Children from about ten years up, and the parents who race them, want one toy that drifts across the living-room floor and then takes off. Today they buy a car and a drone. We want a radio-controlled, F1-style flying car drone: on the floor it looks and slides like a single-seater with front and rear wings, side pods and red tail lamps, and at a command it lifts off, hovers and flies indoors.

It will hit walls, furniture and hard floors. A parent should be able to replace a damaged blade guard or a worn motor with a small screwdriver. The car works with our present 2.4 GHz transmitter and USB charging lead, which has a keyed two-pin connector at 2.0 mm pitch for a 3.7 V battery.

We are a toy maker with a toolroom and assembly lines. Regional suppliers offer the usual plastics, metal, foam, textile, wire, electronics and packaging work.

| Target | Value |
|---|---|
| Volume | 100,000 a year |
| Size, for the gift box | at most 270 x 150 x 80 mm |
| Flying mass with battery | at most 90 g |
| Supply; power in a hover | 3.7 V; 19 W |
| Hover on one charge | 0.11 h |
| Full thrust | at least 1.3 times the weight |
| Radio reach indoors | 50 m |
| Level fall on a hard floor | 0.85 m, and still flies |
| Run into a wall | 3 m/s, nothing comes off |
| Flat wall at its side | meets a guard before a blade |
| Battery access | needs a tool; the fastener can't get lost |
| Safety | EN 71-1, EN 62115 |
| Factory cost without transmitter | at most 14 US dollars |

# The design

**1. Four rotors within 150 mm**

The battery sets the middle of the car. A 600 mAh pouch is 25 mm wide. With guide ribs and 1.1 mm walls, the frame round it is 29 mm wide. Two 50 mm rotor rings, each 3 mm from the frame, bring the width to 135 mm. Rings of 60 mm would need 155 mm, so 50 mm it is, with 46 mm propellers.

I expect 0.3 N from each propeller. A disc of that size needs at least 2.6 W for it. An 8 x 20 mm coreless motor gives 1.5 mN m x 3,600 rad/s = 5.4 W at 2 A, so the propeller has to be about half efficient. That is plausible, but needs a thrust test. The propeller sits directly on the 1 mm shaft and runs in the motor's own bushes.

Brushless motors would last longer. Each needs a three-phase controller, though, where a brushed motor needs one transistor, and the cost target decides for brushed.

**2. Driving without driven wheels**

A wheel motor with gears would be dead weight in the air. Instead the rear rotors lean 45 degrees forward and push, while all three wheels roll freely.

- *In the air.* The car hovers nose-up by half the lean, so four rotors lift 4 x 0.3 N x cos 22.5° = 1.11 N, or 113 g.
- *Balance.* Equal thrusts balance about a point 23 mm ahead of the side wheels, taking the centre of mass as 27 mm up. The battery therefore goes forward, under the windscreen.
- *On the floor.* The rear rotors could tip the car over its nose wheel. At 0.2 N each, they lift and push with 0.28 N. The tipping moment is 0.283 N x (163 mm behind the nose wheel + 9 mm above the centre of mass) = 49 N mm, against 0.75 N x 90 mm = 67 N mm from the weight. The firmware, which is no part of this design, must hold them to that.
- *Why not 30 degrees?* At the point of tipping, 30 degrees gives 0.23 N of push and 45 degrees gives 0.39 N. The steeper lean costs 8% of the lift, against 3%.

Unequal rear thrust steers. That only works if the nose wheel can swivel, so it is a castor with 4.5 mm of trail. Hard acetal wheels, 9 mm across, let the tail slide.

**3. A racing car's skin for 6 g**

Bead foam of 45 g/l in 4 mm walls weighs 0.18 kg/m². ABS 1 mm thick weighs 1.05 kg/m², so the 6 g of body and wing would become 35 g and the car 105 g: over the limit, with almost no thrust to spare. Formed ABS sheet of 0.5 mm would bring it to about 88 g and dents permanently. So body and rear wing are expanded polypropylene. The wing is separate because it overhangs the tail's two uprights.

**4. A frame under the foam**

Foam can't hold four motors in line, so one ABS moulding does. It is an open channel with a battery bay, crossed ribs against twist, bulkheads on both sides of the rotor sockets, a cross beam with two wheel forks, and a prow to the castor. ABS is stiffer than PP. The mould needs six slides, which at this volume cost less than assembling separate brackets.

Four teeth snap 2.5 mm into grooves in the foam skirts. They hold the body only up and down. Two shoulders on the prow, about 0.3 mm behind the nose's flanks, take a wall impact.

**5. Guards that bend and come off**

Rings moulded onto the frame would save four joints, but one broken ring would scrap the frame, and the leaning pair would complicate its mould. One separate PP duct serves all four places from one tool. Its ring is 13 mm high and stands 0.9 mm above the blade tips. At 10.5 mm the tips would run 0.6 mm above the rim, where a finger could reach them from the side; the taller rings cost 1 g in all. It carries the motor, and two prongs snap it into the frame. PP bends where ABS would crack.

**6. Opening the battery for every charge**

A PP door hooks two tongues 3.2 mm over the frame's floor, and one M1.6 screw shuts it. The thread is wider than the door's 1.3 mm hole, to keep the screw in the door. It runs in a brass insert, since a plastic thread would wear out. Two skids 5.2 mm deep stiffen the 0.85 mm door under the cell. The bay is 9 mm high for an 8 mm cell, and a 1.5 mm foam pad fills the gap and leaves room for swelling.

**7. Eight amps in a toy**

- Four motors draw 8 A at full thrust. The cell can give 600 mAh x 25 = 15 A, and the battery connector 9 A. Each motor's connector is rated 2.5 A for its 2 A.
- A blocked rotor draws up to 7 A. The controller cuts it at 3 A, and a resettable fuse backs it up.
- The slide switch feeds only the electronics, and a main transistor feeds the motors, so a small switch is enough.
- Motor leads are laid through a slit in the pod, run inside the duct's arm between pinching ribs, and pass through the frame's socket to the board.
- A 31 mm quarter-wave wire is the aerial.

**Making**

- Frame: ABS, injection moulded, six slides.
- Duct and door: PP, injection moulded without slides.
- Propellers: PA6, which fills 0.45 mm blade edges; one mould for each hand.
- Wheels and castor fork: acetal, injection moulded.
- Body and rear wing: bead moulded with 2 degrees of draft.
- Control board: four-layer FR4, 25.4 x 45 x 0.8 mm.
- Battery pad and sensor foam: die cut.
- Bought: motors, cell, switch, connectors, lamps, aerial, pressure sensor, screws, insert, and one type of headed pin for all three axles and the castor.

**Assembly**

1. Set the insert and stick in the battery pad. Pin on the castor fork and the wheels.
2. Screw the finished board to its posts.
3. Lay each motor's leads into its duct, press the motor in, pass the plug through the frame and snap the duct home.
4. Glue the lamps into the body, then the wing over them.
5. Plug in the motors, and the lamps with the body lying beside the frame. Check each direction of rotation before any propeller is fitted.
6. Push the body on, then press on the propellers by hand: diagonal pairs turn the same way.
7. Join the battery connector outside the hatch, tuck it in, lay in the cell and close the door.

For service, the body lifts off when its skirts are spread. Pinching the prongs frees a duct, and a screwdriver through the pod's lower slots pushes the motor out.

**Check against the brief**

- Volume: not shown. 100,000 cars need 400,000 ducts a year from one tool, so its cavities and cycle time have to be worked out, and the other moulds' too.
- Size: met, 243 x 136 x 71 mm.
- Mass: met as drawn, 76 g by the budget against 90 g. The grilles, the stronger sockets and tab, and the catch or cover over the battery must fit in the 14 g left, and aren't weighed yet.
- Supply: met, one 3.7 V cell.
- Charging lead: to be tested. The 2.0 mm pitch matches, but the keyed housings must fit each other too.
- Present transmitter: not shown. The receiver must match its protocol, which I have yet to ask you for.
- Drifting, take-off and hovering: to be tested, once there is firmware.
- Hover power and time: to be tested. The motors carry 8 A x 76/113 = 5.4 A, for which the switched cell supplies about 5.07 A: 18.8 W and 0.12 h. The electronics' 55 mA makes that 19.0 W, so the grilles and the other parts still to be added would take it over the limit. A more efficient propeller or mass saved elsewhere must make up for them, and the test must include them.
- Thrust: to be tested. 113/76 = 1.5 at 3.7 V, but the margin shrinks as the cell runs down, and again with the grilles on.
- Radio reach: to be tested.
- Fall of 0.85 m: missed. I estimate 69 MPa at the corners of the rear sockets, against 45 MPa for ABS, and more when one wheel lands first. Stronger sockets would cost mass. The door's screw tab may also crease. The sockets and the tab must be strengthened before release. For the sockets, the load of a landing on one wheel has to be worked out first, then the wall round them, the reach of the barbs through it, and the mass. For the tab, drops must show how far it bends, since the same bend strains a thicker tab more.
- Wall at 3 m/s: to be tested. The impact is 0.34 J, and I expect the body to hold to about 0.6 J.
- Flat wall at the side: met. The rings stand about 2 mm outside the blade tips.
- Guard or motor replaced by a parent: to be tested. The layout needs no more than a small screwdriver, but the force to push a motor past its hook isn't known yet.
- Battery access: missed with the body off, which takes no tool: the cell and its plug can then be reached from above. The body needs a catch that only a tool opens, or the frame a screwed cover. The door itself needs a screwdriver, but its screw is forced through the hole once, so a test must show that it can't be turned out again.
- EN 71-1 and EN 62115: missed as long as a finger can reach the running blades. The rings cover the tips from the side, but the blades are open from above, and from below between the spokes. The duct must get a grille below and a removable one on top before release, at some cost in thrust, unless a test shows that the running blades can't cut a finger. The grilles' openings, fastening and mass have to be worked out, and the thrust measured with them on. All else in the two standards is to be tested. The model doesn't have the grilles yet, nor the stronger rear sockets and screw tab, nor the catch or cover over the battery.
- Cost: not costed. Parts, tools and assembly have to be priced against the 14 dollars before release. Brushed direct drive, undriven wheels, one duct tool and one pin type serve it.

design.py (build123d, millimetres) builds the pieces and their assembly, and ends with product, the parts list, where each made piece names the folder of its shop programs. Its other words: bodies: what moves as one, the first standing still; joins: how the copies of a body hold; joints: a tree, each at 0 in the pose drawn; holds_by: the pair that keeps a setting, or hand, or load; flexible: thin and springy; stops: copies that meet at the end of a range; rolls: how it runs on the floor; cables: drawn only; order: each copy with the way it comes from, and how far; show: about six seconds of the product at work; along: threaded on before the wire is fixed; yearly: how many are made in a year; spec: the ratings, loads, sizes and flows of such a product; drives: what moves each axis; balances: it walks, flies, swims or balances. Part 1 of 2:

FILE: design.py
"""F1-style flying car: a foam racing car on a ducted quadcopter frame.

x to the car's right, y forward, z up; the origin lies on the floor midway between the side wheels.
"""
import functools
import math
from bisect import bisect
from itertools import accumulate

from build123d import *


SIDES = (-1, 1)
UP = (Align.CENTER, Align.CENTER, Align.MIN)
DOWN = (Align.CENTER, Align.CENTER, Align.MAX)
LENGTHWISE = Plane(origin=(0, 0, 0), x_dir=(0, 1, 0), z_dir=(0, 0, 1))
DRAFT, FOAM_DRAFT, ROOT_ROUND = 0.6, 2, 0.4

# ---- Rotor axes, through the middle of each duct's lower rim
ROTOR_X = 42.5
FRONT_Y, FRONT_Z = 81, 22.5
REAR_Y, REAR_Z, REAR_LEAN = -49.5, 36, 45
BLADE_ANGLES = (148, 20, 100, 144)  # front left, front right, rear right, rear left

# ---- Motor: coreless 8 x 20 with a 1 mm shaft
MOTOR_D, MOTOR_L, MOTOR_CAP = 8, 20, 0.4
MOTOR_NOSE_D, MOTOR_NOSE_H = 3, 0.5
SHAFT_D, SHAFT_OUT = 1, 5
MOTOR_Z = 7.6  # its front face, above the duct's lower rim

# ---- Duct, with +x toward the frame
RING_R, RING_H, RING_WALL, RING_DRAFT = 25, 13, 1, 0.9  # the ring stands above the blade tips, and keeps a finger off them from the side
COLLAR_R, COLLAR_TOP, POD_R, POD_DEPTH, POD_FLOOR = 5.2, 8.7, 5.6, 15.8, 0.9
POD_BORE, POD_GRIP, POD_RIB_W, POD_LEDGE_R = 8.24, 7.92, 0.65, 3.3  # four straight ribs in the drafted bore grip the can
HOOK_ANGLE, HOOK_R, HOOK_PLAY, HOOK_RAMP = 270, 3.65, 0.05, 35  # a hook snaps over the can's shoulder, and its ramp lets a worn motor out
TAB_W, TAB_L, TAB_SLIT = 2, 4.5, 1  # two slits free the tab that carries it
POD_SLOTS, POD_SLOT_W, POD_SLOT_TOP, POD_SLOT_R = 4, 2.6, -2.5, 2.8  # they bare the can's rim from below, where a driver pushes it out
LAY_IN_ANGLE, LAY_IN_W = 90, 1.2  # this slot runs on through the collar, so that the leads are laid in and the plug stays outside
SPOKE_ANGLES, SPOKE_ROOT_T, SPOKE_TIP_T = (120, 240), 1.6, 1
SPOKE_DEPTH, SPOKE_KNEE, SPOKE_RISE = 4.5, 15.7, 4.5
ARM_W, ARM_DEPTH, ARM_WALL = 4.4, 6.2, 0.9  # a channel for the motor's leads
PINCH_X, PINCH_GAP, PINCH_R = (11, 22), 1.5, 0.65  # ribs in it pinch the pair
PRONG_LOW, PRONG_HIGH = -4.5, 6.5  # the arm's webs run on as snap prongs
BARB, BARB_LEAD, BARB_REACH, HEEL_PLAY = 0.4, 1.8, 1.0, 0.15  # the barbs reach through the frame's drafted wall
FOOT_Y, FOOT_T, FOOT_H, FOOT_TIGHT = 6, 1, 8, 0.03  # two ribs, sprung by the ring, press on the frame and take up the barbs' play

# ---- Propeller
HUB_D, HUB_TOP_D, HUB_H, HUB_DOME = 4.4, 4, 6.2, 1.2
HUB_Z, HUB_BORE = MOTOR_Z + MOTOR_NOSE_H + 0.5, 1.15
HUB_BORE_DEPTH = MOTOR_Z + SHAFT_OUT - HUB_Z  # the shaft bottoms in it, which keeps the hub off the motor
HUB_GRIP = 0.95  # three flats in the bore bite on the shaft
PROP_PITCH, BLADE_Z, BLADE_STEEPEST = 29, 3, 33  # the pitch holds the motor to 2 A
BLADE_T, BLADE_EDGE, BLADE_CAMBER = 0.85, 0.45, 0.06  # nylon, which fills a thinner blade than ABS does
BLADE = [(1.2, 2.6), (4.5, 4.8), (8, 7), (12, 8.2), (16, 8.2), (19.5, 7), (21.7, 5), (22.9, 2.6)]  # radius, chord

# ---- Frame: a braced channel with a cradle at each end
FRAME_HALF, FRAME_WALL, FLOOR_T, RIB_T = 14.5, 1.1, 0.9, 1.15
FRAME_Z, FRAME_FRONT, FRAME_REAR = 14, 93.5, -56.5
RAMP_Y, RAMP_RISE = -4, 0.255  # behind this the underside rises to the tail
WAIST_TOP = 27.5
PROW_Y, PROW_TOP = 86, 31.3  # from here two webs run to the nose wheel
NOSE_STOP_X, NOSE_STOP_TOP, NOSE_STOP_T, NOSE_STOP_PLAY = 13.7, 29, 1.05, 0.1  # a shoulder on each web backs the nose's flank, so that a bump doesn't slide the body off its teeth
CRADLE_FOOT = (26, 33)  # the front cradle overhangs them: its lower edge at the root and at the tip
# The top edge of the side walls (y, z, corner radius), from the nose back
WALL_TOP = [(FRAME_FRONT, CRADLE_FOOT[1], 0), (FRAME_FRONT, 36.4, 0), (90, 38.5, 0), (90, 41.4, 0), (84.6, 41.4, 0), (84.2, 38.8, 1.8), (77.8, 38.8, 1.8), (77.4, 41.4, 0), (72, 41.4, 0), (72, 38.5, 0),
            (69.5, 36.4, 0), (69, 32.4, 0), (63, 32.4, 0), (52, WAIST_TOP, 0), (-3, WAIST_TOP, 8), (-19, 39.7, 0), (-34, 41, 0), (-36, 46, 0), (-46, 47, 0), (-51, 45.6, 0), (FRAME_REAR, 46.5, 0)]
CRADLE_CREASES, CREASE_OUT = [(70, FRAME_FRONT, 36.2), (FRAME_REAR, -48.5, 42)], 0.35  # a ledge along each cradle: from, to, height
FOOT_PLAY = 0.3  # the rear ledges are notched, so that both ribs of each duct bear on the flat wall
SOCKET_PLAY = 0.05
BAY_FRONT, BAY_REAR, BAY_TOP, BAY_JAMB = 75.6, 30.1, 23, 10
HATCH_REAR = 4.5  # the hatch takes the battery's plug and its socket, and the slack of their leads
BAY_RIB_Y, BAY_RIB_R = (40, 68), 0.75  # half-round ribs guide the cell, and leave it room to swell
WINDOWS = [(39.6, 25, 18, BAY_TOP), (66, 25, 18, BAY_TOP), (-31, 22, 10, 19)]  # in the bay's roof and the floor: y, width, length, z
WALL_HOLES, WALL_HOLE_D = (11.5, 22.5), 7.5  # beside the hatch, for air
# Bulkheads tie the walls on both sides of each duct's socket: y, top at the wall, top in the middle
BULKHEADS = [(PROW_Y, PROW_TOP, 24), (BAY_FRONT + 0.6, 31.8, 26), (FRAME_REAR + 0.6, 44, 31)]
TIE_OFF, TIE_T, TIE_TOP = 3.6, 1, 40.5  # the one ahead of the rear sockets leans with them, this far from their middle
GUSSET_Y, GUSSET_X, GUSSET_TOP = -42, 5, 43.6  # a gusset on it backs each socket's upper end
FLOOR_REAR = -39.2  # the floor is open under it
BRACE_TOP = 29.5  # crossed ribs over the battery and under the board keep the channel from twisting
BEAM_RIB_T, BEAM_RIB_TOP, BEAM_TIP_TOP = 1.8, 24.6, 17.5  # one rib runs from leg to leg
POST_X, POST_Y, POST_D = 9.7, 8.4, 3.4
PEG_D, PEG_H, PEG_POST_D = 1.4, 1.4, 2.3
# Teeth on the side walls that snap into the foam's skirts (middle y, height of the catch face)
TEETH = [(60, 22.5), (-14.5, 25.5)]
TOOTH_X, TOOTH_L, TOOTH_H, TOOTH_T, TOOTH_PLAY = 17.8, 6, 5.5, 0.9, 4
DOOR_SCREW_Y, DOOR_BOSS_D = 78.9, 5.2
# The door is opened for every charge, so its screw runs in brass, and draws the insert down on a shoulder
INSERT_D, INSERT_L, INSERT_Z = 2.6, 3, 16.7  # the root of its knurl; the crests, 2.95 across, melt into the boss and are left off
INSERT_HOLE_D = 2.55
DOOR_SCREW_D, DOOR_SCREW_L, DOOR_SCREW_HEAD_H = 1.6, 6, 1.3
DOOR_THREAD_L, DOOR_WAIST_D, DOOR_HOLE_D = 2.5, 1.15, 1.3  # captive: the thread is wider than the door's hole, and the waist slides in it
SCREW_D, SCREW_L, SCREW_HEAD_D, SCREW_HEAD_H = 1.7, 5, 3.2, 1.4
PILOT_D, SCREW_HOLE_D = 1.3, 1.9

# ---- Wheels and legs
WHEEL_X, WHEEL_D, WHEEL_W, WHEEL_BORE = 45.3, 9, 2.8, 1.7
WHEEL_HUB_D, WHEEL_HUB_W, WHEEL_RIM, WHEEL_WEB = 3.4, 3.3, 1.1, 1.1
CASTOR_Y, CASTOR_TRAIL = 118, 4.5  # the nose wheel swivels, so that the rear rotors steer the car
NOSE_WHEEL_Y = CASTOR_Y - CASTOR_TRAIL
WHEELS = [(-WHEEL_X, 0), (WHEEL_X, 0), (0, NOSE_WHEEL_Y)]
LEG_W, LEG_L, LEG_FOOT_Z, LEG_DRAFT, LEG_ROUND = 8.8, 7.8, 2.6, 1.5, 0.6
FORK_GAP, FORK_TOP = 3.4, 11
AXLE_D, AXLE_L, AXLE_HEAD_D, AXLE_HEAD_H = 1.5, 7.5, 2.2, 0.4  # the knurl's crests at its tip are left off
AXLE_SLIP, AXLE_GRIP = 1.62, 1.42  # a pin slips through one closed hole, and its knurled tip bites in the other
AXLE_SEAT, AXLE_RECESS_W = 3.7, 2.5  # its head lies in a slot in the outer cheek, this far from the wheel's middle
CASTOR_W, CASTOR_EYE, CASTOR_NOSE = 6.6, 2, 2  # over the cheeks; round the axle; ahead of the king pin
CASTOR_HUB_Z, CASTOR_CROWN_T, CASTOR_LAND_D, CASTOR_LAND_H, CASTOR_PLAY = 9.6, 1.2, 3, 0.3, 0.15
KING_BOSS_D, KING_BOSS_TOP, KING_PAD_D = 4.4, 18.5, 11  # in a hard landing the fork's crown meets the pad
KING_HEAD_Z = CASTOR_HUB_Z - CASTOR_PLAY  # the king pin bottoms in its hole, which leaves the fork this play

# ---- Battery and its door
CELL_T, CELL_W, CELL_GUARD = 8, 25, 4.5  # pouch 802540
CELL_L = 40 + CELL_GUARD
PAD_W, PAD_L, PAD_T, PAD_ROUND = 20, 8, 1.5, 0.8  # foam under the bay's roof, which the cell squeezes by a third
CELL_Y = (BAY_FRONT + BAY_REAR) / 2
DOOR_T, DOOR_HALF, DOOR_FRONT, DOOR_TAB_R = 0.85, 14.2, BAY_FRONT + FRAME_WALL, 3
DOOR_RIB_X, DOOR_RIB_T, DOOR_RIB_H = 12.2, 0.9, 5.2  # in a hard landing the skids meet the floor before the bowed door draws its tongues off the frame
TONGUE_X, TONGUE_W, TONGUE_T, TONGUE_LAP, DOOR_PLAY = 9.5, 4, 1.1, 3.2, 0.2
POWER_W, POWER_L, POWER_H, POWER_PITCH = 6, 7.6, 4.8, 2  # BT2.0 pair with 1 mm pins, both halves on leads; its housing is an envelope
POWER_PLUG_W, POWER_PLUG_IN, POWER_PLUG_H, POWER_GRIP_L, POWER_FLUTE = 4.8, 4.4, 3.6, 5, 0.3
POWER_Y, CELL_BEND = 17, 4.9  # the pair lies on its side across the hatch, and comes out on the socket's pigtail
POWER_HALF, POWER_Z = (POWER_L + POWER_GRIP_L) / 2, FRAME_Z + POWER_W / 2

# ---- Control board, and what stands on it (x, y from the middle of its posts)
BOARD_Y, BOARD_Z = -12, 25
BOARD_W, BOARD_REAR, BOARD_FRONT, BOARD_T, BOARD_ROUND = 25.4, -22.5, 22.5, 0.8, 1.5
BOARD_TOP = BOARD_Z + BOARD_T
BOARD_SCREWS = [(-POST_X, POST_Y), (POST_X, -POST_Y)]
BOARD_PEGS = [(POST_X, POST_Y), (-POST_X, -POST_Y)]
PEG_HOLE_D = 1.6
MOTOR_SOCKET_X, LAMP_SOCKET_X, SOCKET_Y = 8.7, 2.8, 19.6
MOTOR_SOCKETS = [(x * MOTOR_SOCKET_X, y * SOCKET_Y) for x, y in ((-1, 1), (1, 1), (1, -1), (-1, -1))]
LAMP_SOCKETS = [(side * LAMP_SOCKET_X, -SOCKET_Y) for side in SIDES]
SOCKET_W, SOCKET_L, SOCKET_H, SOCKET_PITCH, SOCKET_HOLE_D = 4.25, 3.2, 4.2, 1.25, 0.5  # 1.25 mm wire-to-board pair, without its contacts
PLUG_W, PLUG_L, PLUG_H, PLUG_OUT, PLUG_TIGHT = 3.3, 2.2, 4, 1, 0.02
PIGTAIL_AT, PIGTAIL_PITCH, PIGTAIL_HOLE_D = (3, POWER_Y - 2 * CELL_BEND - BOARD_Y), 2.6, 1.2
SWITCH_AT = (0, -10.4)
SWITCH_PITCH, SWITCH_HOLE_D = 2.5, 0.9
SWITCH_L = 8.5  # body length along the travel
SWITCH_W = 3.7  # body width
SWITCH_H = 3.5  # body height, along the lever
SWITCH_TURN = 0  # 0: lever up from the board, 90: lever level with the board
SWITCH_MID = 1.75  # height of the body's middle above the board
SWITCH_LEVER = 5  # how far the lever stands out
SWITCH_LEVER_X = 2  # lever size along the travel
SWITCH_LEVER_Y = 1.5  # lever size across
SWITCH_TRAVEL = 2  # travel from one position to the next
SWITCH_WAYS = 2  # positions
SWITCH_PINS = [[-SWITCH_PITCH, 0], [0, 0], [SWITCH_PITCH, 0]]  # pins' places on the board, x and y
SWITCH_PEGS = []  # x of the frame's solder legs, if it has them
SWITCH_PIN = 0.6  # pin width
AERIAL_AT, AERIAL_D, AERIAL_RISE, AERIAL_RUN, AERIAL_HOLE_D = (-11, -4.4), 0.6, 9.5, 21.5, 0.8
BARO_AT, BARO_W, BARO_L, BARO_H = (0, 12), 2, 2.5, 0.95
BARO_FOAM_L, BARO_FOAM_W, BARO_FOAM_T = 9, 3.6, 3  # a plain strip that bridges the sensor
LAMP_X, LAMP_Y, LAMP_D, LAMP_L, LAMP_Z = 13, -82, 3, 5, 57
MOTOR_WIRE, CELL_WIRE, LAMP_WIRE = 0.8, 1.6, 0.7  # 28, 22 and 30 AWG
MOTOR_LEAD_PITCH = 3.2
LAMP_LOOP_Y, LAMP_LOOP_Z, LAMP_LOOP_R = 4, 43, 4  # slack under the canopy, so that the body is laid beside the frame with its lamps plugged in

# ---- Foam body
SPLIT_Z, SPLIT_FALL = 27.5, 0.115  # the mould seam: its height at y = 0, and its fall toward the nose
SPLIT_TILT = math.atan(SPLIT_FALL)
BELLY_Z = FRAME_Z + FLOOR_T
# Half plans of the hull (x, y, corner radius): below the seam, at the seam and above it
HULL_BELOW, HULL_ABOVE = 18, 34
HULL_LOW = [(9, 69.5, 1), (26.2, 60, 6), (27.5, -5, 3), (14.8, -31, 3), (14.8, -71, 1)]
HULL_MID = [(9, 70.5, 1), (27, 61, 6), (28.3, -5, 3), (15.5, -31, 3), (15.5, -72, 1)]
HULL_TOP = [(8, 69, 1), (24.6, 59.5, 6), (23, 20, 3), (6.5, -24, 3), (7, -71, 1)]
HULL_EDGE = 1
# Roofs (y, height on the centre line, fall to the eaves, half width)
ROOF_HALF = 31
COVER_ROOF = [(56, 51.6, 6, 31), (35, 56.2, 9.5, 31), (14, 59, 14.5, 31), (-8, 59.3, 19, 28.5), (-30, 58.4, 15.5, 20), (-52, 56, 13, 18), (-74, 53.2, 12, 18)]
LEDGE_ROOF = [(75, 42, 4, 31), (60, 45.4, 4.5, 31), (45, 46.4, 5.5, 31), (24, 46.4, 5.5, 31)]
COVER_FRONT = [(0, 49.5), (8, 46), (22, 32), (32, 28)]  # the cover's swept front edge (x, y)
COVER_FOOT, COVER_LEAN = 40, 0.45
SCREEN_FOOT = 39
SCREEN = [(88, 6, 40.5), (82, 10, 44.4), (70, 12.6, 48.4), (56, 19.5, 51.8), (43, 24, 53.4), (30, 25, 53)]  # y, half width, top
# Grooves across the windscreen: the right half of their middle line (x, y), and their width
SCREEN_GROOVES = [([(0, 82), (7, 80), (14, 74)], 2.2), ([(0, 56.5), (10, 53), (25, 39)], 4)]
GROOVE_DEPTH, PANEL_DEPTH = 1.2, 0.8
# The sunk panel on each flank of the cover, and the vent that stands in it (x, y)
PANEL = [(6.5, 17.5), (3, 3), (9.5, 2), (15.3, -3.8), (19, 3.2), (12, 11.5)]
PANEL_VENT = [(7.4, 12.6), (5.8, 6), (10, 4.2), (13.2, 1), (15.4, 4), (11.5, 8.6)]
AIRBOX_GROOVE_Y, AIRBOX_GROOVE_Z = 24, 58
AIRBOX_EYE = (4.2, 11.5, 59.1, 1.7, 4.2)  # an oval dimple on each side: x, y, floor, half width, half length
# Lofted rows (station, from, to, bottom, top, fullness, widest line)
NOSE = [(60, -13.7, 13.7, 15.5, 43, (8, 4), 20), (82, -13.7, 13.7, 14, 42.4, (8, 4), 18), (100, -13.5, 13.5, 12.5, 40.2, (8, 4), 16), (115, -12.2, 12.2, 11.2, 37.6, (7, 4), 14.3),
        (127, -10.8, 10.8, 10.6, 34.8, (6, 3), 13.2), (133, -9.6, 9.6, 10.6, 32.4, (5, 3), 13), (137, -8, 8, 10.8, 29, (4, 3), 13), (139.3, -6.2, 6.2, 11, 23.5, (3.5, 3), 13), (140.3, -4, 4, 11.4, 15, (3, 3), 13)]
NOSE_RIDGE = [(84, -5, 5, 39, 43, 4, 40), (100, -4.5, 4.5, 37, 41, 4, 38), (112, -3.5, 3.5, 35, 38.8, 4, 36), (120, -2.5, 2.5, 33, 36, 4, 34)]
SIDE_POD = [(16, -10, 37, 14.6, 35.2, 9, 26.4), (30, -8, 31.5, 14.6, 35.2, 9, 26.4), (45, -5.6, 26, 14.6, 35.2, 8, 26.4), (58, -3.6, 22.4, 14.6, 35.2, 7, 26.4), (62, -2.8, 21.3, 15, 34.8, 6, 26.4),
            (65, -1.8, 20.2, 16.2, 33.5, 5.5, 26.4), (66.8, -0.4, 18.8, 18, 31.8, 5, 26.4), (67.8, 1.8, 16.6, 20.4, 29.8, 4.5, 26.4)]
POD_ROOT = [(-6, -35, 35, 24, 32, 8, 28), (-4.5, -37.5, 37.5, 24, 36, 12, 28), (-1, -39.5, 39.5, 24, 37.4, 14, 28), (12, -40.5, 40.5, 24, 37, 14, 28), (21, -41, 41, 24, 36.2, 16, 28), (26, -38, 38, 24, 33.5, 12, 28)]
FRONT_WING = [(-51, 120.5, 141, 10.2, 17, 3, 13), (-25, 118, 142, 10.2, 17, 3, 13), (0, 116, 143, 10.2, 17, 3, 13), (25, 118, 142, 10.2, 17, 3, 13), (51, 120.5, 141, 10.2, 17, 3, 13)]
FRONT_PLATE = [(118.5, 49.5, 52.5, 11.8, 15, 3, 13.5), (119.5, 48.5, 53.5, 10.5, 17, 4, 13.5), (123.5, 48, 54, 9.2, 20, 5, 13.5), (132, 48, 54, 8.6, 22.6, 5, 13.5), (140, 48, 54, 9, 22, 5, 13.5),
               (144, 48.5, 53.5, 10.2, 18.8, 4, 13.5), (145.3, 49.5, 52.5, 11.8, 15, 3, 13.5)]
AIRBOX = [(-28, -1.6, 1.6, 54, 60.4, 4, 56), (-25, -2, 2, 54, 61.4, 4, 56), (-10, -2.4, 2.4, 54, 61, 4, 56), (4, -4, 4, 54, 60.4, 3, 55.5), (14, -7, 7, 53, 60.6, 2.5, 55), (23, -8, 8, 52, 60.4, 2.5, 54.5),
          (31, -7, 7, 51, 59, 3.5, 53.5), (36.5, -5.8, 5.8, 50, 58, 4, 52.5), (39, -4.8, 4.8, 50, 56.8, 4, 52.5)]
FRONT_WING_ROOM = (28.5, 130.5, 36, 13, 12.8)  # a recess under each half: x, y, width, length, ceiling
# Tail block
TAIL_FRONT, TAIL_REAR, TAIL_HALF = -57, -87.8, 18.2
TAIL_SEAM, TAIL_TOP = 42, 62.5
TAIL_FLOOR = (27.7, 30.3)  # underside at its front and rear
TAIL_TUCK = 3.4  # the lower half's rear face leans forward by this
UPRIGHT_FOOT, UPRIGHT_HEAD_Y = (-59, 44.5), -76.5
SLOT_HALF, SLOT_Z = 8.2, 50.5
DOME_HALF, DOME_HIGH, DOME_OUT, DOME_BLEND = 9.3, 11.4, 5.5, 1.5
TAIL_EDGE, SEAM_BEAD = 0.8, 0.3
# The tunnel that takes the frame
TUNNEL_HALF, TUNNEL_FRONT, TUNNEL_TOP = 14.7, 100, (30.3, 44.6)  # its ceiling at the front and at the rear
SKIRT_FRONT, SKIRT_REAR = 63.5, -19  # the skirts that hold the frame's teeth end square
# Hollows from below leave walls of 4, two beads of the finest grade, and twice that at the teeth
# Their rows: y, half width at the foot, at the eaves, eaves, half width at the ridge, ridge
ROOM_FOOT = 8
ROOM = [(135, 5.2, 3.7, 24, 2, 25.5), (127, 7.2, 5.9, 28.5, 3.5, 30.8), (115, 8.8, 7.5, 31, 4.5, 33.6), (TUNNEL_FRONT + 1, 10.2, 8.7, 33, 6, 36), (82, 10.4, 9, 35, 5, 38.5), (66, 10.6, 9.2, 39, 4.5, 44), (57, 15.2, 13.8, 40.5, 7, 45),
        (55, 23.4, 22, 37.5, 6, 45.5), (42, 23.8, 21.8, 37, 7, 49), (30, 24.2, 21.8, 37.5, 11, 51.5), (24, 30, 18, 49.5, 6.5, 53.5), (13, 30, 19.6, 47.5, 8.5, 53), (-2, 30, 14.4, 50.5, 4.5, 54.5),
        (-8, 24, 11.4, 51.5, 5, 54.5), (-11, 17.4, 10.2, 51, 6, 54), (-30, 15.5, 5.5, 51, 4, 53.5), (-52, 15.5, 5.4, 50, 3.5, 51), (-66, 14, 10.2, 43, 4, 49), (-81, 12, 10.4, 45.5, 2.5, 48)]
POD_ROOM = [(18, -5.2, 31), (45, -1.8, 21.9), (62.5, 1.6, 16.9)]  # x, from, to
POD_ROOM_TOP, ROOT_ROOM = 31.4, (73, 20, 32.8)  # it rises under the pods' root: width, length, ceiling
TAIL_ROOM, TAIL_ROOM_Y, TAIL_ROOM_TOP = (29.4, 19.4), -72.6, 46
LEAD_GROOVE_W, LEAD_GROOVE_Y = 2, -53.5

# ---- Rear wing
WING_Z = 64.3
WING_HALF, WING_FRONT, WING_REAR = 49, -74.5, -93
WING_BOTTOM, WING_TOP = 61.4, (68.8, 67.6)
WING_EDGE = (2.8, 1.2)
WING_ROOM_X, WING_ROOM_L, WING_ROOM_W, WING_ROOM_TOP = 33.5, 25, 10.5, 63.6  # a recess under each half
WING_PLATE = [(-97.8, 48.3, 51, 63, 65.8, 3, 64.3), (-96.8, 47.4, 51.8, 62, 66.7, 4, 64.3), (-93, 47, 52.3, 61, 68.4, 5, 64.3), (-87, 47, 52.3, 60, 70.2, 6, 64.3), (-80, 47, 52.3, 59.6, 70.8, 6, 64.3),
              (-75.5, 47, 52.3, 60.2, 69.6, 5, 64.3), (-73, 47.4, 51.8, 61.6, 67.6, 4, 64.3), (-72.2, 48.3, 51, 63, 65.8, 3, 64.3)]
VENT_D, VENT_DEPTH = 5.5, 0.3  # marks of the mould's steam vents
VENT_PIPS, VENT_PIP_D, VENT_PIP_H = 6, 1, 0.45  # their holes leave a ring of pips round one in the middle
VENT_ROWS = [(-80.5, 3, 30), (-88, 4, 27.5)]  # y, count, pitch


def slope(degrees):
    return math.tan(math.radians(degrees))


def across(y):
    """The upright plane across the car at y, with the car's x and z as its own x and y."""
    return Plane.XZ.offset(-y)


def both_sides(half):
    """A closed outline from its right half."""
    return [*half, *((-p[0], *p[1:]) for p in reversed(half) if p[0])]


def rounded_outline(corners):
    """A face through corners (x, y, radius)."""
    with BuildSketch(mode=Mode.PRIVATE) as outline:
        Polygon(*[c[:2] for c in corners], align=None)
        for x, y, radius in corners:
            if radius:
                fillet(outline.vertices().sort_by_distance((x, y, 0))[0], radius)
    return outline.sketch.face()


def section(x, y0, y1, z0, z1, fullness, mid):
    """A full oval across x, widest at mid, whose halves lean in by the foam's draft."""
    y, half, edges = (y0 + y1) / 2, (y1 - y0) / 2, []
    for high, power in zip((z1 - mid, z0 - mid), fullness):
        lean = slope(FOAM_DRAFT) * abs(high)
        turns = [k * math.pi / 400 for k in range(401)]
        rise = [0, *(math.sin(t) ** (2 / power) for t in turns[1:-1]), 0]
        fine = [Vector(x, y + (half - lean * r) * math.copysign(abs(math.cos(t)) ** (2 / power), math.cos(t)), mid + high * r) for t, r in zip(turns, rise)]
        run = [0, *accumulate((b - a).length for a, b in zip(fine, fine[1:]))]
        spots = [(bisect(run, s := run[-1] * k / 24) - 1, s) for k in range(1, 24)]
        points = [fine[0], *(fine[i] + (fine[i + 1] - fine[i]) * ((s - run[i]) / (run[i + 1] - run[i])) for i, s in spots), fine[-1]]
        ways = [Vector(0, -lean, way * high).normalized() * (run[-1] / 24) for way in (1, -1)]
        edges.append(Edge.make_spline(points, ways, parameters=list(range(25)), scale=False))
    return Wire(edges)


def even(rows, count):
    """Rows at even steps, on curves that pass through the given ones and never overshoot them."""
    flat = [(*r[:5], *(r[5] if isinstance(r[5], tuple) else (r[5], r[5])), r[6]) for r in rows]
    steps = [math.hypot(b[0] - a[0], max(abs(v - u) for u, v in zip(a[1:5], b[1:5]))) for a, b in zip(flat, flat[1:])]
    rates = [[(v - u) / h for u, v in zip(a, b)] for a, b, h in zip(flat, flat[1:], steps)]
    slopes = [rates[0], *([2 * p * q / (p + q) if p * q > 0 else 0 for p, q in zip(a, b)] for a, b in zip(rates, rates[1:])), rates[-1]]
    out = []
    for i in range(count):
        s, k = i * sum(steps) / (count - 1), 0
        while k < len(steps) - 1 and s > steps[k]:
            s, k = s - steps[k], k + 1
        t, h = s / steps[k], steps[k]
        r = [(1 + 2 * t) * (1 - t) ** 2 * a + t * (1 - t) ** 2 * h * p + t * t * (3 - 2 * t) * b + t * t * (t - 1) * h * q
             for a, b, p, q in zip(flat[k], flat[k + 1], slopes[k], slopes[k + 1])]
        out.append((*r[:5], (r[5], r[6]), r[7]))
    return out


def flowing(rows, at=Plane.XY, count=20):
    """A smooth solid through rows (station, from, to, bottom, top, fullness, widest line), along the x of at."""
    return Solid.make_loft([at * section(*row) for row in even(rows, count)])


def roof(rows, lower=0.0):
    """All that lies under a crowned roof through rows (y, height, fall, half width)."""
    ribs = []
    for y, high, fall, half in rows:
        left, top, right = (-half, y, high - fall - lower), (0, y, high - lower), (half, y, high - fall - lower)
        feet = Wire.make_polygon([right, (half, y, 0), (-half, y, 0), left], close=False)
        ribs.append(Wire([Edge.make_three_point_arc(left, top, right), *feet.edges()]))
    return Solid.make_loft(ribs)


def screen(lower=0.0):
    """The windscreen: arches that stand on a level foot."""
    arches = []
    for y, half, top in SCREEN:
        left, right = (-half, y, SCREEN_FOOT - lower), (half, y, SCREEN_FOOT - lower)
        arches.append(Wire([Edge.make_three_point_arc(left, (0, y, top - lower), right), Edge.make_line(right, left)]))
    return Solid.make_loft(arches)


def seam_plane(above=0.0):
    return Plane(origin=(0, 0, SPLIT_Z + above), x_dir=(1, 0, 0), z_dir=(0, SPLIT_FALL, 1))


def ramp_z(y):
    return max(0, RAMP_Y - y) * RAMP_RISE


def tapered(width, length, z0, z1, draft, at=(0, 0), corner=0.0):
    """A block of width x length at z0 that narrows toward z1."""
    less = 2 * abs(z1 - z0) * slope(draft)
    ends = []
    for z, w, l in ((z0, width, length), (z1, width - less, length - less)):
        ends.append(Pos(*at, z) * rounded_outline(both_sides([(w / 2, l / 2, corner), (w / 2, -l / 2, corner)])).outer_wire())
    return Solid.make_loft(ends, ruled=True)


def prism(outline, z0, z1):
    """A plan outline, drawn up from z0 to z1."""
    return Solid.extrude(Face(Wire.make_polygon([(x, y, z0) for x, y in outline])), (0, 0, z1 - z0))


# ---------------------------------------------------------------- foam

@functools.cache
def hull():
    """Shoulders, engine cover and waist: drafted walls under two roofs."""
    with BuildPart() as roofs:
        sweeps = []
        for z in (COVER_FOOT, 66):
            back = (z - 51) * COVER_LEAN
            sweeps.append(Pos(0, -back, z) * rounded_outline(both_sides([(x, y, 6 if x < 30 else 0) for x, y in COVER_FRONT] + [(32, -90, 0)])))
        loft(sweeps, ruled=True)
        add(roof(COVER_ROOF), mode=Mode.INTERSECT)
        add(roof(LEDGE_ROOF))
        with Locations((0, -25, 0)):
            Box(2 * ROOF_HALF - 1, 110, COVER_FOOT, align=UP)
    with BuildPart() as walls:
        plans = [seam_plane(h) * rounded_outline(both_sides([(x, y / math.cos(SPLIT_TILT), r) for x, y, r in plan]))
                 for h, plan in ((-HULL_BELOW, HULL_LOW), (0, HULL_MID), (HULL_ABOVE, HULL_TOP))]
        loft(plans, ruled=True)
        add(roofs.part, mode=Mode.INTERSECT)
        fillet(walls.faces().sort_by(Axis.Z)[-1].edges(), HULL_EDGE)
        sunk = roof(COVER_ROOF, PANEL_DEPTH)
        for side in SIDES:
            panel, vent = ([(side * x, y) for x, y in outline] for outline in (PANEL, PANEL_VENT))
            add(prism(panel, 50, 62).cut(prism(vent, 49, 63), sunk), mode=Mode.SUBTRACT)
    return walls.part


def windscreen():
    with BuildPart() as glass:
        add(screen())
        sunk = screen(GROOVE_DEPTH)
        for (middle, knee, end), width in SCREEN_GROOVES:
            arch = [(-end[0], end[1]), (-knee[0], knee[1]), middle, knee, end]
            front, rear = ([(x, y + shift, SCREEN_FOOT + 1) for x, y in arch] for shift in (width / 2, -width / 2))
            band = Face(Wire([Edge.make_spline(front), Edge.make_line(front[-1], rear[-1]), Edge.make_spline(rear[::-1]), Edge.make_line(rear[0], front[0])]))
            add(Solid.extrude(band, (0, 0, 20)).cut(sunk), mode=Mode.SUBTRACT)
    return glass.part


def airbox():
    """The intake behind the cockpit, which runs out into a spine."""
    x, y, floor, half_w, half_l = AIRBOX_EYE
    with BuildPart() as box:
        add(flowing(AIRBOX, LENGTHWISE))
        with BuildSketch(Plane.XY.offset(AIRBOX_GROOVE_Z)):
            Polygon(*both_sides([(0, AIRBOX_GROOVE_Y + 7), (9, AIRBOX_GROOVE_Y - 8), (9, AIRBOX_GROOVE_Y - 10.5), (0, AIRBOX_GROOVE_Y + 4.5)]), align=None)
        extrude(amount=4, mode=Mode.SUBTRACT)
        with BuildSketch(Plane.XY.offset(floor)):
            with Locations((-x, y), (x, y)):
                Ellipse(half_w, half_l)
        extrude(amount=4, mode=Mode.SUBTRACT)
    return box.part


@functools.cache
def tail_block():
    """Two uprights for the wing, and the exhaust dome between them."""
    def plan(z, side, rear):
        half = TAIL_HALF - side
        return Pos(0, 0, z) * rounded_outline(both_sides([(half, TAIL_FRONT - side, 1), (half, TAIL_REAR + rear, 1.2)]))

    with BuildPart() as tail:
        loft([plan(TAIL_FLOOR[0] - 1, 0.5, TAIL_TUCK), plan(TAIL_SEAM, 0, 0), plan(TAIL_TOP, 0.55, 0.5)], ruled=True)
        dome = Solid.make_sphere(1).rotate(Axis.Z, 90).transform_geometry(Matrix([[DOME_HALF, 0, 0, 0], [0, DOME_OUT + 2, 0, 0], [0, 0, DOME_HIGH, 0], [0, 0, 0, 1]]))
        add(Pos(0, TAIL_REAR + 2, TAIL_SEAM) * dome)
        fillet(tail.edges(Select.NEW), DOME_BLEND)
        with BuildSketch(Plane.YZ):
            Polygon((TAIL_FRONT + 1, TAIL_FLOOR[0]), (TAIL_REAR, TAIL_FLOOR[1]), (TAIL_REAR, 20), (TAIL_FRONT + 1, 20), align=None)
            Polygon((TAIL_FRONT + 1, TAIL_SEAM + 0.8), (TAIL_FRONT + 1, TAIL_TOP + 1), (UPRIGHT_HEAD_Y - 1, TAIL_TOP + 1), UPRIGHT_FOOT, align=None)
        extrude(amount=TAIL_HALF + 1, both=True, mode=Mode.SUBTRACT)
        fillet(tail.faces().sort_by(Axis.Z)[0].edges(), TAIL_EDGE)
        with BuildSketch(across(TAIL_FRONT)):
            with BuildLine():
                Polyline((-SLOT_HALF + 0.2, SLOT_Z), (-SLOT_HALF - 0.2, TAIL_TOP + 1), (SLOT_HALF + 0.2, TAIL_TOP + 1), (SLOT_HALF - 0.2, SLOT_Z))
                ThreePointArc((SLOT_HALF - 0.2, SLOT_Z), (0, TAIL_SEAM + DOME_HIGH + 0.2), (-SLOT_HALF + 0.2, SLOT_Z))
            make_face()
        extrude(amount=TAIL_FRONT - TAIL_REAR + 3, mode=Mode.SUBTRACT)
        with BuildSketch(Plane.XY.offset(TAIL_SEAM)):  # the bead that the mould's seam leaves
            with Locations((0, TAIL_REAR + 2)):
                RectangleRounded(2 * TAIL_HALF - 2, 2 * (2 + SEAM_BEAD), 1)
                Ellipse(DOME_HALF + SEAM_BEAD, DOME_OUT + 2 + SEAM_BEAD)
        extrude(amount=SEAM_BEAD, both=True)
    return tail.part


@functools.cache
def skin():
    """The body's outer shape, solid."""
    with BuildPart() as foam:
        add(hull())
        pod = flowing(SIDE_POD, count=24)
        add([windscreen(), airbox(), pod, pod.mirror(Plane.YZ)])
        add(flowing(POD_ROOT, LENGTHWISE, 14))
        with BuildSketch(Plane.YZ):
            Polygon((80, 0), (80, BELLY_Z), (RAMP_Y, BELLY_Z), (-80, BELLY_Z + ramp_z(-80)), (-80, 0), align=None)
        extrude(amount=80, both=True, mode=Mode.SUBTRACT)
        add(flowing(NOSE, LENGTHWISE, 26))
        add([flowing(NOSE_RIDGE, LENGTHWISE, 7), flowing(FRONT_WING, count=9)])
        plate = flowing(FRONT_PLATE, LENGTHWISE)
        add([plate, plate.mirror(Plane.YZ), tail_block()])
        add(lamp_rooms(), mode=Mode.SUBTRACT)
    return foam.part


@functools.cache
def tunnel():
    """The room that the frame takes under the body, and the hollows beside and above it."""
    front, rear = TUNNEL_FRONT, FRAME_REAR - 0.3
    with BuildPart() as room:
        with BuildSketch(across(front + 2)):
            Polygon(*both_sides([(TUNNEL_HALF + 1, 5), (TUNNEL_HALF, 45)]), align=None)
        extrude(amount=front - rear + 4)
        for y0, y1 in ((rear - 19, SKIRT_REAR + 1), (SKIRT_FRONT - 0.7, front + 19)):
            add(tapered(2 * ROOF_HALF, y1 - y0, 5, 45, FOAM_DRAFT, at=(0, (y0 + y1) / 2)))
        with BuildSketch(Plane.YZ):
            Polygon((front + 0.8, 5), (front, TUNNEL_TOP[0]), (rear, TUNNEL_TOP[1]), (rear - 0.1, 5), align=None)
        extrude(amount=ROOF_HALF + 1, both=True, mode=Mode.INTERSECT)
        loft([across(y) * Face(Wire.make_polygon(both_sides([(foot, ROOM_FOOT), (half, eaves), (crown, ridge)]))) for y, foot, half, eaves, crown, ridge in ROOM], ruled=True)
        add(tapered(*ROOT_ROOM[:2], POD_ROOM_TOP - 1, ROOT_ROOM[2], 20, at=(0, ROOT_ROOM[1] / 2 - 1), corner=3))
        for side in SIDES:
            lean = (POD_ROOM_TOP - ROOM_FOOT) * slope(FOAM_DRAFT)
            plans = [[(side * (x - less * (x == POD_ROOM[-1][0])), y0 + less, z) for x, y0, y1 in POD_ROOM] + [(side * (x - less * (x == POD_ROOM[-1][0])), y1 - less, z) for x, y0, y1 in POD_ROOM[::-1]]
                     for z, less in ((ROOM_FOOT, 0), (POD_ROOM_TOP, lean))]
            loft([Face(Wire.make_polygon(plan)) for plan in plans], ruled=True)
            x, y, width, length, ceiling = FRONT_WING_ROOM
            add(tapered(width + 2, length + 2, ROOM_FOOT, ceiling, 15, at=(side * x, y), corner=3))
        add(tooth_grooves())
        add(tapered(*TAIL_ROOM, TAIL_FLOOR[0] - 3, TAIL_ROOM_TOP, FOAM_DRAFT, at=(0, TAIL_ROOM_Y), corner=3))
    return room.part


def lamp_rooms():
    """A pocket for a lamp in each upright, and grooves for its leads."""
    with BuildPart(mode=Mode.PRIVATE) as rooms:
        for side in SIDES:
            with Locations((side * LAMP_X, LAMP_Y, LAMP_Z - LAMP_L)):
                Cylinder(LAMP_D / 2 + 0.05, TAIL_TOP, align=UP)
            add(tapered(LEAD_GROOVE_W + 0.3, 13, TAIL_TOP + 1, LAMP_Z + 1.5, FOAM_DRAFT, at=(side * LAMP_X, LAMP_Y + 6.5)))
            add(tapered(6, LEAD_GROOVE_W + 0.8, TAIL_TOP, TUNNEL_TOP[1] - 1, FOAM_DRAFT, at=(side * (FRAME_HALF - 1.2), LEAD_GROOVE_Y)))
    return rooms.part


def tooth_grooves():
    """A groove for each of the frame's teeth. Its ends are open, so the foam's shrinkage doesn't matter; the body lifts off when its skirts are spread."""
    root, length = FRAME_HALF - 0.1, TOOTH_L + 2 * TOOTH_PLAY
    return [Solid.extrude(Face(Wire.make_polygon([(side * x, y - length / 2, z + up) for x, up in ((root, 0), (TOOTH_X, 0), (TOOTH_X, TOOTH_T), (root, TOOTH_H))])), (0, length, 0))
            for side in SIDES for y, z in TEETH]


def make_body():
    with BuildPart() as body:
        add(skin())
        add(tunnel(), mode=Mode.SUBTRACT)
    return body.part


def make_wing():
    lean = slope(FOAM_DRAFT) * 3.5
    nose, rear = WING_EDGE
    fall = (WING_TOP[0] - WING_TOP[1]) / (WING_FRONT - WING_REAR)
    with BuildPart() as wing:
        outline = rounded_outline([(WING_FRONT, WING_Z, 0), (WING_FRONT - lean, WING_TOP[0], nose), (WING_REAR + lean, WING_TOP[1], rear), (WING_REAR, WING_Z, 0),
                                   (WING_REAR + lean, WING_BOTTOM, rear), (WING_FRONT - lean, WING_BOTTOM, rear)])
        extrude(Plane.YZ * outline, amount=WING_HALF, both=True)
        plate = flowing(WING_PLATE, LENGTHWISE)
        add([plate, plate.mirror(Plane.YZ)])
        for y, count, pitch in VENT_ROWS:
            with Locations(Location((0, y, WING_TOP[1] + (y - WING_REAR) * fall - VENT_DEPTH), (math.degrees(fall), 0, 0))):
                with GridLocations(pitch, 0, count, 1):
                    Cone(VENT_D / 2, VENT_D / 2 + 0.3, 1, align=UP, mode=Mode.SUBTRACT)
                    for radius, pips in ((0, 1), (VENT_D / 3, VENT_PIPS)):
                        with PolarLocations(radius, pips):
                            Cone(VENT_PIP_D / 2, VENT_PIP_D / 3, VENT_PIP_H, align=UP)
        for side in SIDES:  # pockets that locate it on the uprights
            at = (side * (SLOT_HALF + TAIL_HALF - 0.4) / 2, (UPRIGHT_HEAD_Y + TAIL_REAR + 1.6) / 2)
            add(tapered(TAIL_HALF - SLOT_HALF - 0.2, UPRIGHT_HEAD_Y - TAIL_REAR + 1.2, WING_BOTTOM - 1, TAIL_TOP, FOAM_DRAFT, at=at), mode=Mode.SUBTRACT)
            add(tapered(WING_ROOM_L, WING_ROOM_W, WING_BOTTOM - 1, WING_ROOM_TOP, 10, at=(side * WING_ROOM_X, (WING_FRONT + WING_REAR) / 2), corner=3), mode=Mode.SUBTRACT)
    return wing.part


# ---------------------------------------------------------------- ducts and propellers

WALL_OUT = ROTOR_X - FRAME_HALF  # the frame's side, from the rotor axis
BARB_X = WALL_OUT + BARB_REACH


def pod_bore():
    """The motor's seat, with a lead-in and a ledge; the leads turn in the room below it."""
    seat, floor = MOTOR_Z - MOTOR_L, POD_FLOOR - POD_DEPTH
    mouth = POD_BORE / 2 + (COLLAR_TOP - seat) * slope(DRAFT)
    with BuildPart(mode=Mode.PRIVATE) as rib:
        with BuildSketch(Plane.XZ):
            Polygon((POD_GRIP / 2, MOTOR_Z - 1.2), (mouth + 0.1, MOTOR_Z - 0.2), (mouth + 0.1, seat), (POD_GRIP / 2, seat), align=None)
        extrude(amount=POD_RIB_W, both=True)
        add(Pos(0, 0, seat) * leaning((0, POD_R, 0, POD_RIB_W), 0, MOTOR_L), mode=Mode.INTERSECT)
    with BuildPart(mode=Mode.PRIVATE) as hook:
        with BuildSketch(Plane.XZ):
            Polygon((HOOK_R, hook_under(HOOK_R)), (mouth + 0.1, hook_under(mouth + 0.1)), (mouth + 0.1, COLLAR_TOP), (MOTOR_D / 2 + 0.1, COLLAR_TOP), (HOOK_R, hook_under(HOOK_R) + 0.2), align=None)
        extrude(amount=TAB_W / 2, both=True)
    with BuildPart(mode=Mode.PRIVATE) as bore:
        with BuildSketch(Plane.XZ.rotated((0, 0, 180 / POD_SLOTS))):
            Polygon((0, floor), (POD_LEDGE_R - 0.1, floor), (POD_LEDGE_R, seat), (POD_BORE / 2, seat), (mouth, COLLAR_TOP), (mouth, COLLAR_TOP + 1), (0, COLLAR_TOP + 1), align=None)
        revolve(axis=Axis.Z)
        add([rib.part.rotate(Axis.Z, (k + 0.5) * 360 / POD_SLOTS) for k in range(POD_SLOTS)], mode=Mode.SUBTRACT)
        add(hook.part.rotate(Axis.Z, HOOK_ANGLE), mode=Mode.SUBTRACT)
    return bore.part


def hook_under(radius):
    """The height of the hook's ramp."""
    return MOTOR_Z + HOOK_PLAY - (radius - HOOK_R) * slope(HOOK_RAMP)


def hook_core():
    """The room under the hook, which reaches up from the slot below it."""
    foot, back = -POD_DEPTH - 1, POD_BORE / 2 + 0.25
    more, width = (MOTOR_Z - foot) * slope(DRAFT), TAB_W + 0.2
    ends = [Wire.make_polygon([(x0, -half, z0), (x1, -half, z1), (x1, half, z1), (x0, half, z0)])
            for z0, z1, x0, x1, half in ((foot, foot, POD_LEDGE_R - 0.4, back + more, width / 2 + more), (hook_under(HOOK_R), hook_under(back), HOOK_R, back, width / 2))]
    return Solid.make_loft(ends, ruled=True).rotate(Axis.Z, HOOK_ANGLE)


def leaning(plan, z0, z1):
    """A wall over plan, a strip (x0, x1, y, thickness), that thins from z = 0 toward z0 and z1."""
    x0, x1, y, thick = plan
    levels = sorted({z0, z1} | ({0} if z0 < 0 < z1 else set()))
    right = [(y + thick / 2 - abs(z) * slope(DRAFT), z) for z in levels]
    left = [(2 * y - v, z) for v, z in reversed(right)]
    return Solid.extrude(Face(Wire.make_polygon([(x0, v, z) for v, z in right + left])), (x1 - x0, 0, 0))

def make_duct():
    lean, inner = slope(DRAFT), RING_R - RING_WALL
    mid, land = RING_R - RING_WALL / 2, inner - ROOT_ROUND - 0.2
    with BuildPart() as spoke:
        with BuildSketch(Plane.XZ):
            Polygon((COLLAR_R, 0), (COLLAR_R, -SPOKE_DEPTH), (SPOKE_KNEE, -SPOKE_DEPTH), (land, 0), (mid, 0), (mid, SPOKE_RISE), (land, SPOKE_RISE), (SPOKE_KNEE, 0), align=None)
        extrude(amount=SPOKE_ROOT_T, both=True)
        plan = [(COLLAR_R - 1, SPOKE_ROOT_T / 2), (RING_R, SPOKE_TIP_T / 2)]
        loft([Face(Wire.make_polygon([(x, way * (half - abs(z) * lean), z) for way in SIDES for x, half in plan[::way]])) for z in (-SPOKE_DEPTH - 1, 0, SPOKE_RISE + 1)],
             ruled=True, mode=Mode.INTERSECT)
    with BuildPart() as prong:
        web_y, tip = (ARM_W - ARM_WALL) / 2, BARB_X + BARB_LEAD
        add(leaning((mid - 0.2, tip, web_y, ARM_WALL), PRONG_LOW, PRONG_HIGH))
        barbs = [Pos(0, -abs(z) * lean, z) * Face(Wire.make_polygon([(BARB_X + abs(z) * lean, web_y), (tip, web_y), (tip, ARM_W / 2 - 0.1), (BARB_X + 0.4, ARM_W / 2 + BARB + SOCKET_PLAY),
                                                                    (BARB_X + abs(z) * lean, ARM_W / 2 + BARB + SOCKET_PLAY)])) for z in (PRONG_LOW, 0, PRONG_HIGH)]
        loft(barbs, ruled=True)
        with BuildSketch(Plane.XZ):  # lead-in
            for z, way in ((PRONG_LOW, 1), (PRONG_HIGH, -1)):
                Polygon((tip - 1, z), (tip, z), (tip, z + way * 0.5), align=None)
        extrude(amount=ARM_W, both=True, mode=Mode.SUBTRACT)
        add(leaning((mid - 0.2, WALL_OUT - HEEL_PLAY, web_y, ARM_WALL), -ARM_DEPTH, 0))  # a heel that meets the frame in a hard landing
    with BuildPart() as duct:
        with BuildSketch(Plane.XZ):
            Polygon((inner, 0), (RING_R, 0), (RING_R - RING_H * lean, RING_H), (inner + RING_H * slope(RING_DRAFT), RING_H), align=None)
            Polygon((0, COLLAR_TOP), (0, -POD_DEPTH), (POD_R - 0.6, -POD_DEPTH), (POD_R - POD_DEPTH * lean, 0.5 - POD_DEPTH), (POD_R, 0), (COLLAR_R, 1.2), (COLLAR_R - COLLAR_TOP * lean, COLLAR_TOP), align=None)
        revolve(axis=Axis.Z)
        add([spoke.part.rotate(Axis.Z, angle) for angle in SPOKE_ANGLES])
        roots = [e for e in duct.edges(Select.NEW) if abs((e % 0.5).Z) > 0.99]
        fillet(roots, ROOT_ROUND)
        add(leaning((COLLAR_R - 0.5, RING_R - 0.3, 0, ARM_W), -ARM_DEPTH, 0))
        add([prong.part, prong.part.mirror(Plane.XZ)])
        add([leaning((math.sqrt(mid ** 2 - FOOT_Y ** 2), WALL_OUT + FOOT_TIGHT, side * FOOT_Y, FOOT_T), 0, FOOT_H) for side in SIDES])
        foot, radial = -POD_DEPTH - 1, (POD_SLOT_R + POD_R / 2, 0)
        for angle in range(360 // POD_SLOTS, 360, 360 // POD_SLOTS):
            add(tapered(POD_R, POD_SLOT_W + 0.3, foot, 0 if angle == LAY_IN_ANGLE else POD_SLOT_TOP, DRAFT, at=radial).rotate(Axis.Z, angle), mode=Mode.SUBTRACT)
        # the fourth slot runs on into the arm
        with BuildPart(mode=Mode.PRIVATE) as channel:
            add(tapered(2 * RING_R, POD_SLOT_W + 0.3, foot, -ARM_WALL, DRAFT, at=(POD_SLOT_R + RING_R, 0)))
            with Locations(*[(x, side * (PINCH_GAP / 2 + PINCH_R), -ARM_WALL) for x in PINCH_X for side in SIDES]):
                Cone(PINCH_R - 0.1, PINCH_R, ARM_DEPTH - ARM_WALL, align=DOWN, mode=Mode.SUBTRACT)
        add(channel.part, mode=Mode.SUBTRACT)
        # the leads pass from the lay-in slit to that slot under the wall between them, which ends at the motor's seat
        with BuildPart(mode=Mode.PRIVATE) as passage:
            add(tapered(POD_R + 1, POD_R + 1, foot, MOTOR_Z - MOTOR_L, DRAFT, at=((POD_R + 1) / 2, (POD_R + 1) / 2)))
            with Locations((0, 0, foot)):
                Cone(POD_SLOT_R + 0.1, POD_SLOT_R + 0.2, POD_DEPTH / 2, align=UP, mode=Mode.SUBTRACT)
        add(passage.part, mode=Mode.SUBTRACT)
        add(tapered(POD_R, LAY_IN_W + 0.2, COLLAR_TOP + 1, 0, DRAFT, at=radial).rotate(Axis.Z, LAY_IN_ANGLE), mode=Mode.SUBTRACT)
        for side in SIDES:
            slit = tapered(POD_R, TAB_SLIT + 0.1, COLLAR_TOP + 1, COLLAR_TOP - TAB_L, DRAFT, at=(radial[0], side * (TAB_W + TAB_SLIT) / 2))
            add(slit.rotate(Axis.Z, HOOK_ANGLE), mode=Mode.SUBTRACT)
        add([pod_bore(), hook_core()], mode=Mode.SUBTRACT)
    return duct.part


def blade_edges(radius, chord):
    """Half the width and half the rise of the blade at a radius."""
    angle = min(math.atan(PROP_PITCH / (2 * math.pi * radius)), math.radians(BLADE_STEEPEST))
    return chord / 2 * math.cos(angle), chord / 2 * math.sin(angle)


def make_propeller_ccw():
    foils = []
    for radius, chord in BLADE:
        half, rise = blade_edges(radius, chord)
        camber = BLADE_CAMBER * chord
        upper, lower = ([(radius, -half, BLADE_Z - rise + way * BLADE_EDGE / 2), (radius, 0, BLADE_Z + camber + way * BLADE_T / 2), (radius, half, BLADE_Z + rise + way * BLADE_EDGE / 2)] for way in (1, -1))
        foils.append(Wire([Edge.make_spline(upper), Edge.make_line(upper[2], lower[2]), Edge.make_spline(lower[::-1]), Edge.make_line(lower[0], upper[0])]))
    blade = Solid.make_loft(foils)
    with BuildPart() as propeller:
        with BuildSketch(Plane.XZ):
            add(rounded_outline([(0, 0, 0), (HUB_D / 2 - 0.05, 0, 0), (HUB_D / 2, BLADE_Z, 0), (HUB_TOP_D / 2, HUB_H, HUB_DOME), (0, HUB_H, 0)]))
        revolve(axis=Axis.Z)
        add([blade, blade.rotate(Axis.Z, 180)])
        add(hub_bore(), mode=Mode.SUBTRACT)
    return propeller.part


def hub_bore():
    with BuildPart(mode=Mode.PRIVATE) as bore:
        with BuildSketch():
            Circle(HUB_BORE / 2)
            RegularPolygon(HUB_GRIP / 2, 3, major_radius=False, mode=Mode.INTERSECT)
        extrude(amount=HUB_BORE_DEPTH)
        Cone(HUB_BORE / 2 + 0.3, HUB_GRIP / 2 - 0.1, 0.5, align=UP)
    return bore.part


def make_propeller_cw():
    with BuildPart() as propeller:
        add(mirror(make_propeller_ccw(), Plane.XZ, mode=Mode.PRIVATE))
    return propeller.part


def rotor_place(side, rear):
    """A duct's place; its +x points to the frame."""
    centre = Location((side * ROTOR_X, REAR_Y, REAR_Z), (-REAR_LEAN, 0, 0)) if rear else Location((side * ROTOR_X, FRONT_Y, FRONT_Z))
    return centre * Rot(0, 0, 90 + 90 * side)


ROTORS = {"front left": (-1, False), "front right": (1, False), "rear right": (1, True), "rear left": (-1, True)}
DUCTS = [rotor_place(*where) for where in ROTORS.values()]


# ---------------------------------------------------------------- frame, door and wheels

def on_board(x, y):
    """A place on the board, in the car."""
    return x, y + BOARD_Y


def trough():
    """The frame's inside, open upward; the battery bay stands in it."""
    inner = FRAME_HALF - FRAME_WALL
    sections = []
    for y in (FRAME_FRONT + 1, RAMP_Y, FRAME_REAR - 1):
        floor = FRAME_Z + FLOOR_T + ramp_z(y)
        sections.append(across(y) * rounded_outline(both_sides([(inner, floor, ROOT_ROUND), (inner + 35 * slope(DRAFT), floor + 35, 0)])))
    with BuildPart(mode=Mode.PRIVATE) as room:
        loft(sections, ruled=True)
        add(tapered(2 * FRAME_HALF + 4, BAY_FRONT - BAY_REAR + 2 * FRAME_WALL, FRAME_Z, BAY_TOP + FLOOR_T, DRAFT, at=(0, CELL_Y)), mode=Mode.SUBTRACT)
    return room.part


def bay():
    """The battery bay and the hatch behind it, open downward."""
    width = 2 * (FRAME_HALF - FRAME_WALL)
    with BuildPart(mode=Mode.PRIVATE) as room:
        add(tapered(width + 0.2, BAY_FRONT - BAY_REAR + 0.2, FRAME_Z - 1, BAY_TOP, DRAFT, at=(0, CELL_Y)))
        add(tapered(2 * BAY_JAMB, 2 * FRAME_WALL + 1, FRAME_Z - 1, BAY_TOP, DRAFT, at=(0, BAY_REAR - FRAME_WALL / 2)))
        with Locations((0, (HATCH_REAR + BAY_REAR - FRAME_WALL) / 2, FRAME_Z - 1)):
            Box(width, BAY_REAR - FRAME_WALL - HATCH_REAR, FLOOR_T + ROOT_ROUND + 1, align=UP)
        with Locations(*[(side * (width / 2 + 0.1), y, FRAME_Z + 1) for side in SIDES for y in BAY_RIB_Y]):
            Cone(BAY_RIB_R - 0.1, BAY_RIB_R, BAY_TOP - FRAME_Z - 1, align=UP, mode=Mode.SUBTRACT)
            Cone(0.2, BAY_RIB_R - 0.1, 1, align=DOWN, mode=Mode.SUBTRACT)  # lead-in
    return room.part


def sockets():
    """The slots that take the ducts' prongs."""
    slot = Pos(WALL_OUT + 0.5, 0, (PRONG_LOW + PRONG_HIGH) / 2) * Box(3, ARM_W + 2 * SOCKET_PLAY, PRONG_HIGH - PRONG_LOW + 2 * SOCKET_PLAY, mode=Mode.PRIVATE)
    return [place * slot for place in DUCTS]


def ledge_notches():
    """A gap in each rear ledge, where the leaning duct's upper rib crosses it."""
    gap = Box(2 * CREASE_OUT, FOOT_T + 2 * FOOT_PLAY, 2 * FOOT_H, mode=Mode.PRIVATE)
    return [rotor_place(side, True) * Pos(WALL_OUT - CREASE_OUT, side * FOOT_Y, 0) * gap for side in SIDES]


def wall_holes():
    return [Location((0, y, (FRAME_Z + WAIST_TOP) / 2), (0, 90, 0)) * Cylinder(WALL_HOLE_D / 2, 2 * FRAME_HALF + 1, mode=Mode.PRIVATE) for y in WALL_HOLES]


def rib(start, end, foot, thick=RIB_T):
    """An upright rib whose top edge runs from start to end (x, y, z); it thins from its foot upward."""
    along = (Vector(*end[:2]) - Vector(*start[:2])).normalized()
    aside, ends = Vector(-along.Y, along.X), []
    for x, y, top in (start, end):
        half = thick / 2 - (top - foot) * slope(DRAFT)
        ends.append(Wire.make_polygon([Vector(x, y, z) + aside * off for z, off in ((foot, -thick / 2), (foot, thick / 2), (top, half), (top, -half))]))
    return Solid.make_loft(ends, ruled=True)


def under_frame():
    """All that lies below the frame's underside."""
    outline = [(FRAME_REAR - 30, FRAME_Z + ramp_z(FRAME_REAR - 30)), (RAMP_Y, FRAME_Z), (CASTOR_Y + 30, FRAME_Z), (CASTOR_Y + 30, -30), (FRAME_REAR - 30, -30)]
    return Solid.extrude(Face(Wire.make_polygon([(-100, y, z) for y, z in outline])), (200, 0, 0))


def prow_x(y):
    """The middle of the prow's right web."""
    root, tip = FRAME_HALF - FRAME_WALL / 2, KING_BOSS_D / 3
    return root + (tip - root) * (y - PROW_Y) / (CASTOR_Y - PROW_Y)


def bracing():
    """The bulkheads, the crossed ribs, and the prow with its stops for the nose."""
    wall, ribs = FRAME_HALF - FRAME_WALL / 2, []
    stop_y = TUNNEL_FRONT - NOSE_STOP_PLAY - NOSE_STOP_T / 2
    stop_w = NOSE_STOP_X - prow_x(stop_y)
    for side in SIDES:
        for y, top, middle_top in BULKHEADS:
            ribs.append(rib((side * wall, y, top), (0, y, middle_top), FRAME_Z + ramp_z(y)))
        ribs.append(rib((side * wall, GUSSET_Y, GUSSET_TOP), (side * GUSSET_X, GUSSET_Y, TIE_TOP - 1), REAR_Z, FLOOR_T + 0.1))
        reach = POST_Y * wall / POST_X
        ribs.append(rib((side * wall, BOARD_Y + reach, BEAM_RIB_TOP), (-side * wall, BOARD_Y - reach, BEAM_RIB_TOP), FRAME_Z))
        ribs.append(rib((side * wall, BAY_FRONT, BRACE_TOP), (-side * wall, BAY_REAR, min(BRACE_TOP, WAIST_TOP)), BAY_TOP, FLOOR_T + 0.1))
        ribs.append(rib((side * wall, PROW_Y, PROW_TOP), (side * prow_x(CASTOR_Y), CASTOR_Y, KING_BOSS_TOP), FRAME_Z))
        ribs.append(tapered(stop_w, NOSE_STOP_T, FRAME_Z, NOSE_STOP_TOP, DRAFT, at=(side * (NOSE_STOP_X - stop_w / 2), stop_y)))
    return ribs


def tie_y(z, off=0.0):
    """Where the rear tie's upper face, or one that lies off ahead of it, is at the height z."""
    return REAR_Y + (z - REAR_Z) * slope(REAR_LEAN) + (TIE_OFF + off) / math.cos(math.radians(REAR_LEAN))


def under_tie():
    """The room under the rear tie, open downward."""
    foot, top = FRAME_Z + ramp_z(FLOOR_REAR) - 1, TIE_TOP - (tie_y(TIE_TOP, TIE_T) - FLOOR_REAR) / slope(REAR_LEAN)
    with BuildPart(mode=Mode.PRIVATE) as room:
        with BuildSketch(Plane.YZ):
            Polygon((tie_y(foot, TIE_T), foot), (FLOOR_REAR + 0.2, foot), (FLOOR_REAR, top), align=None)
        extrude(amount=FRAME_HALF, both=True)
        add(tapered(2 * (FRAME_HALF - FRAME_WALL) + 0.3, 60, foot, TIE_TOP, DRAFT, at=(0, FLOOR_REAR)), mode=Mode.INTERSECT)
    return room.part
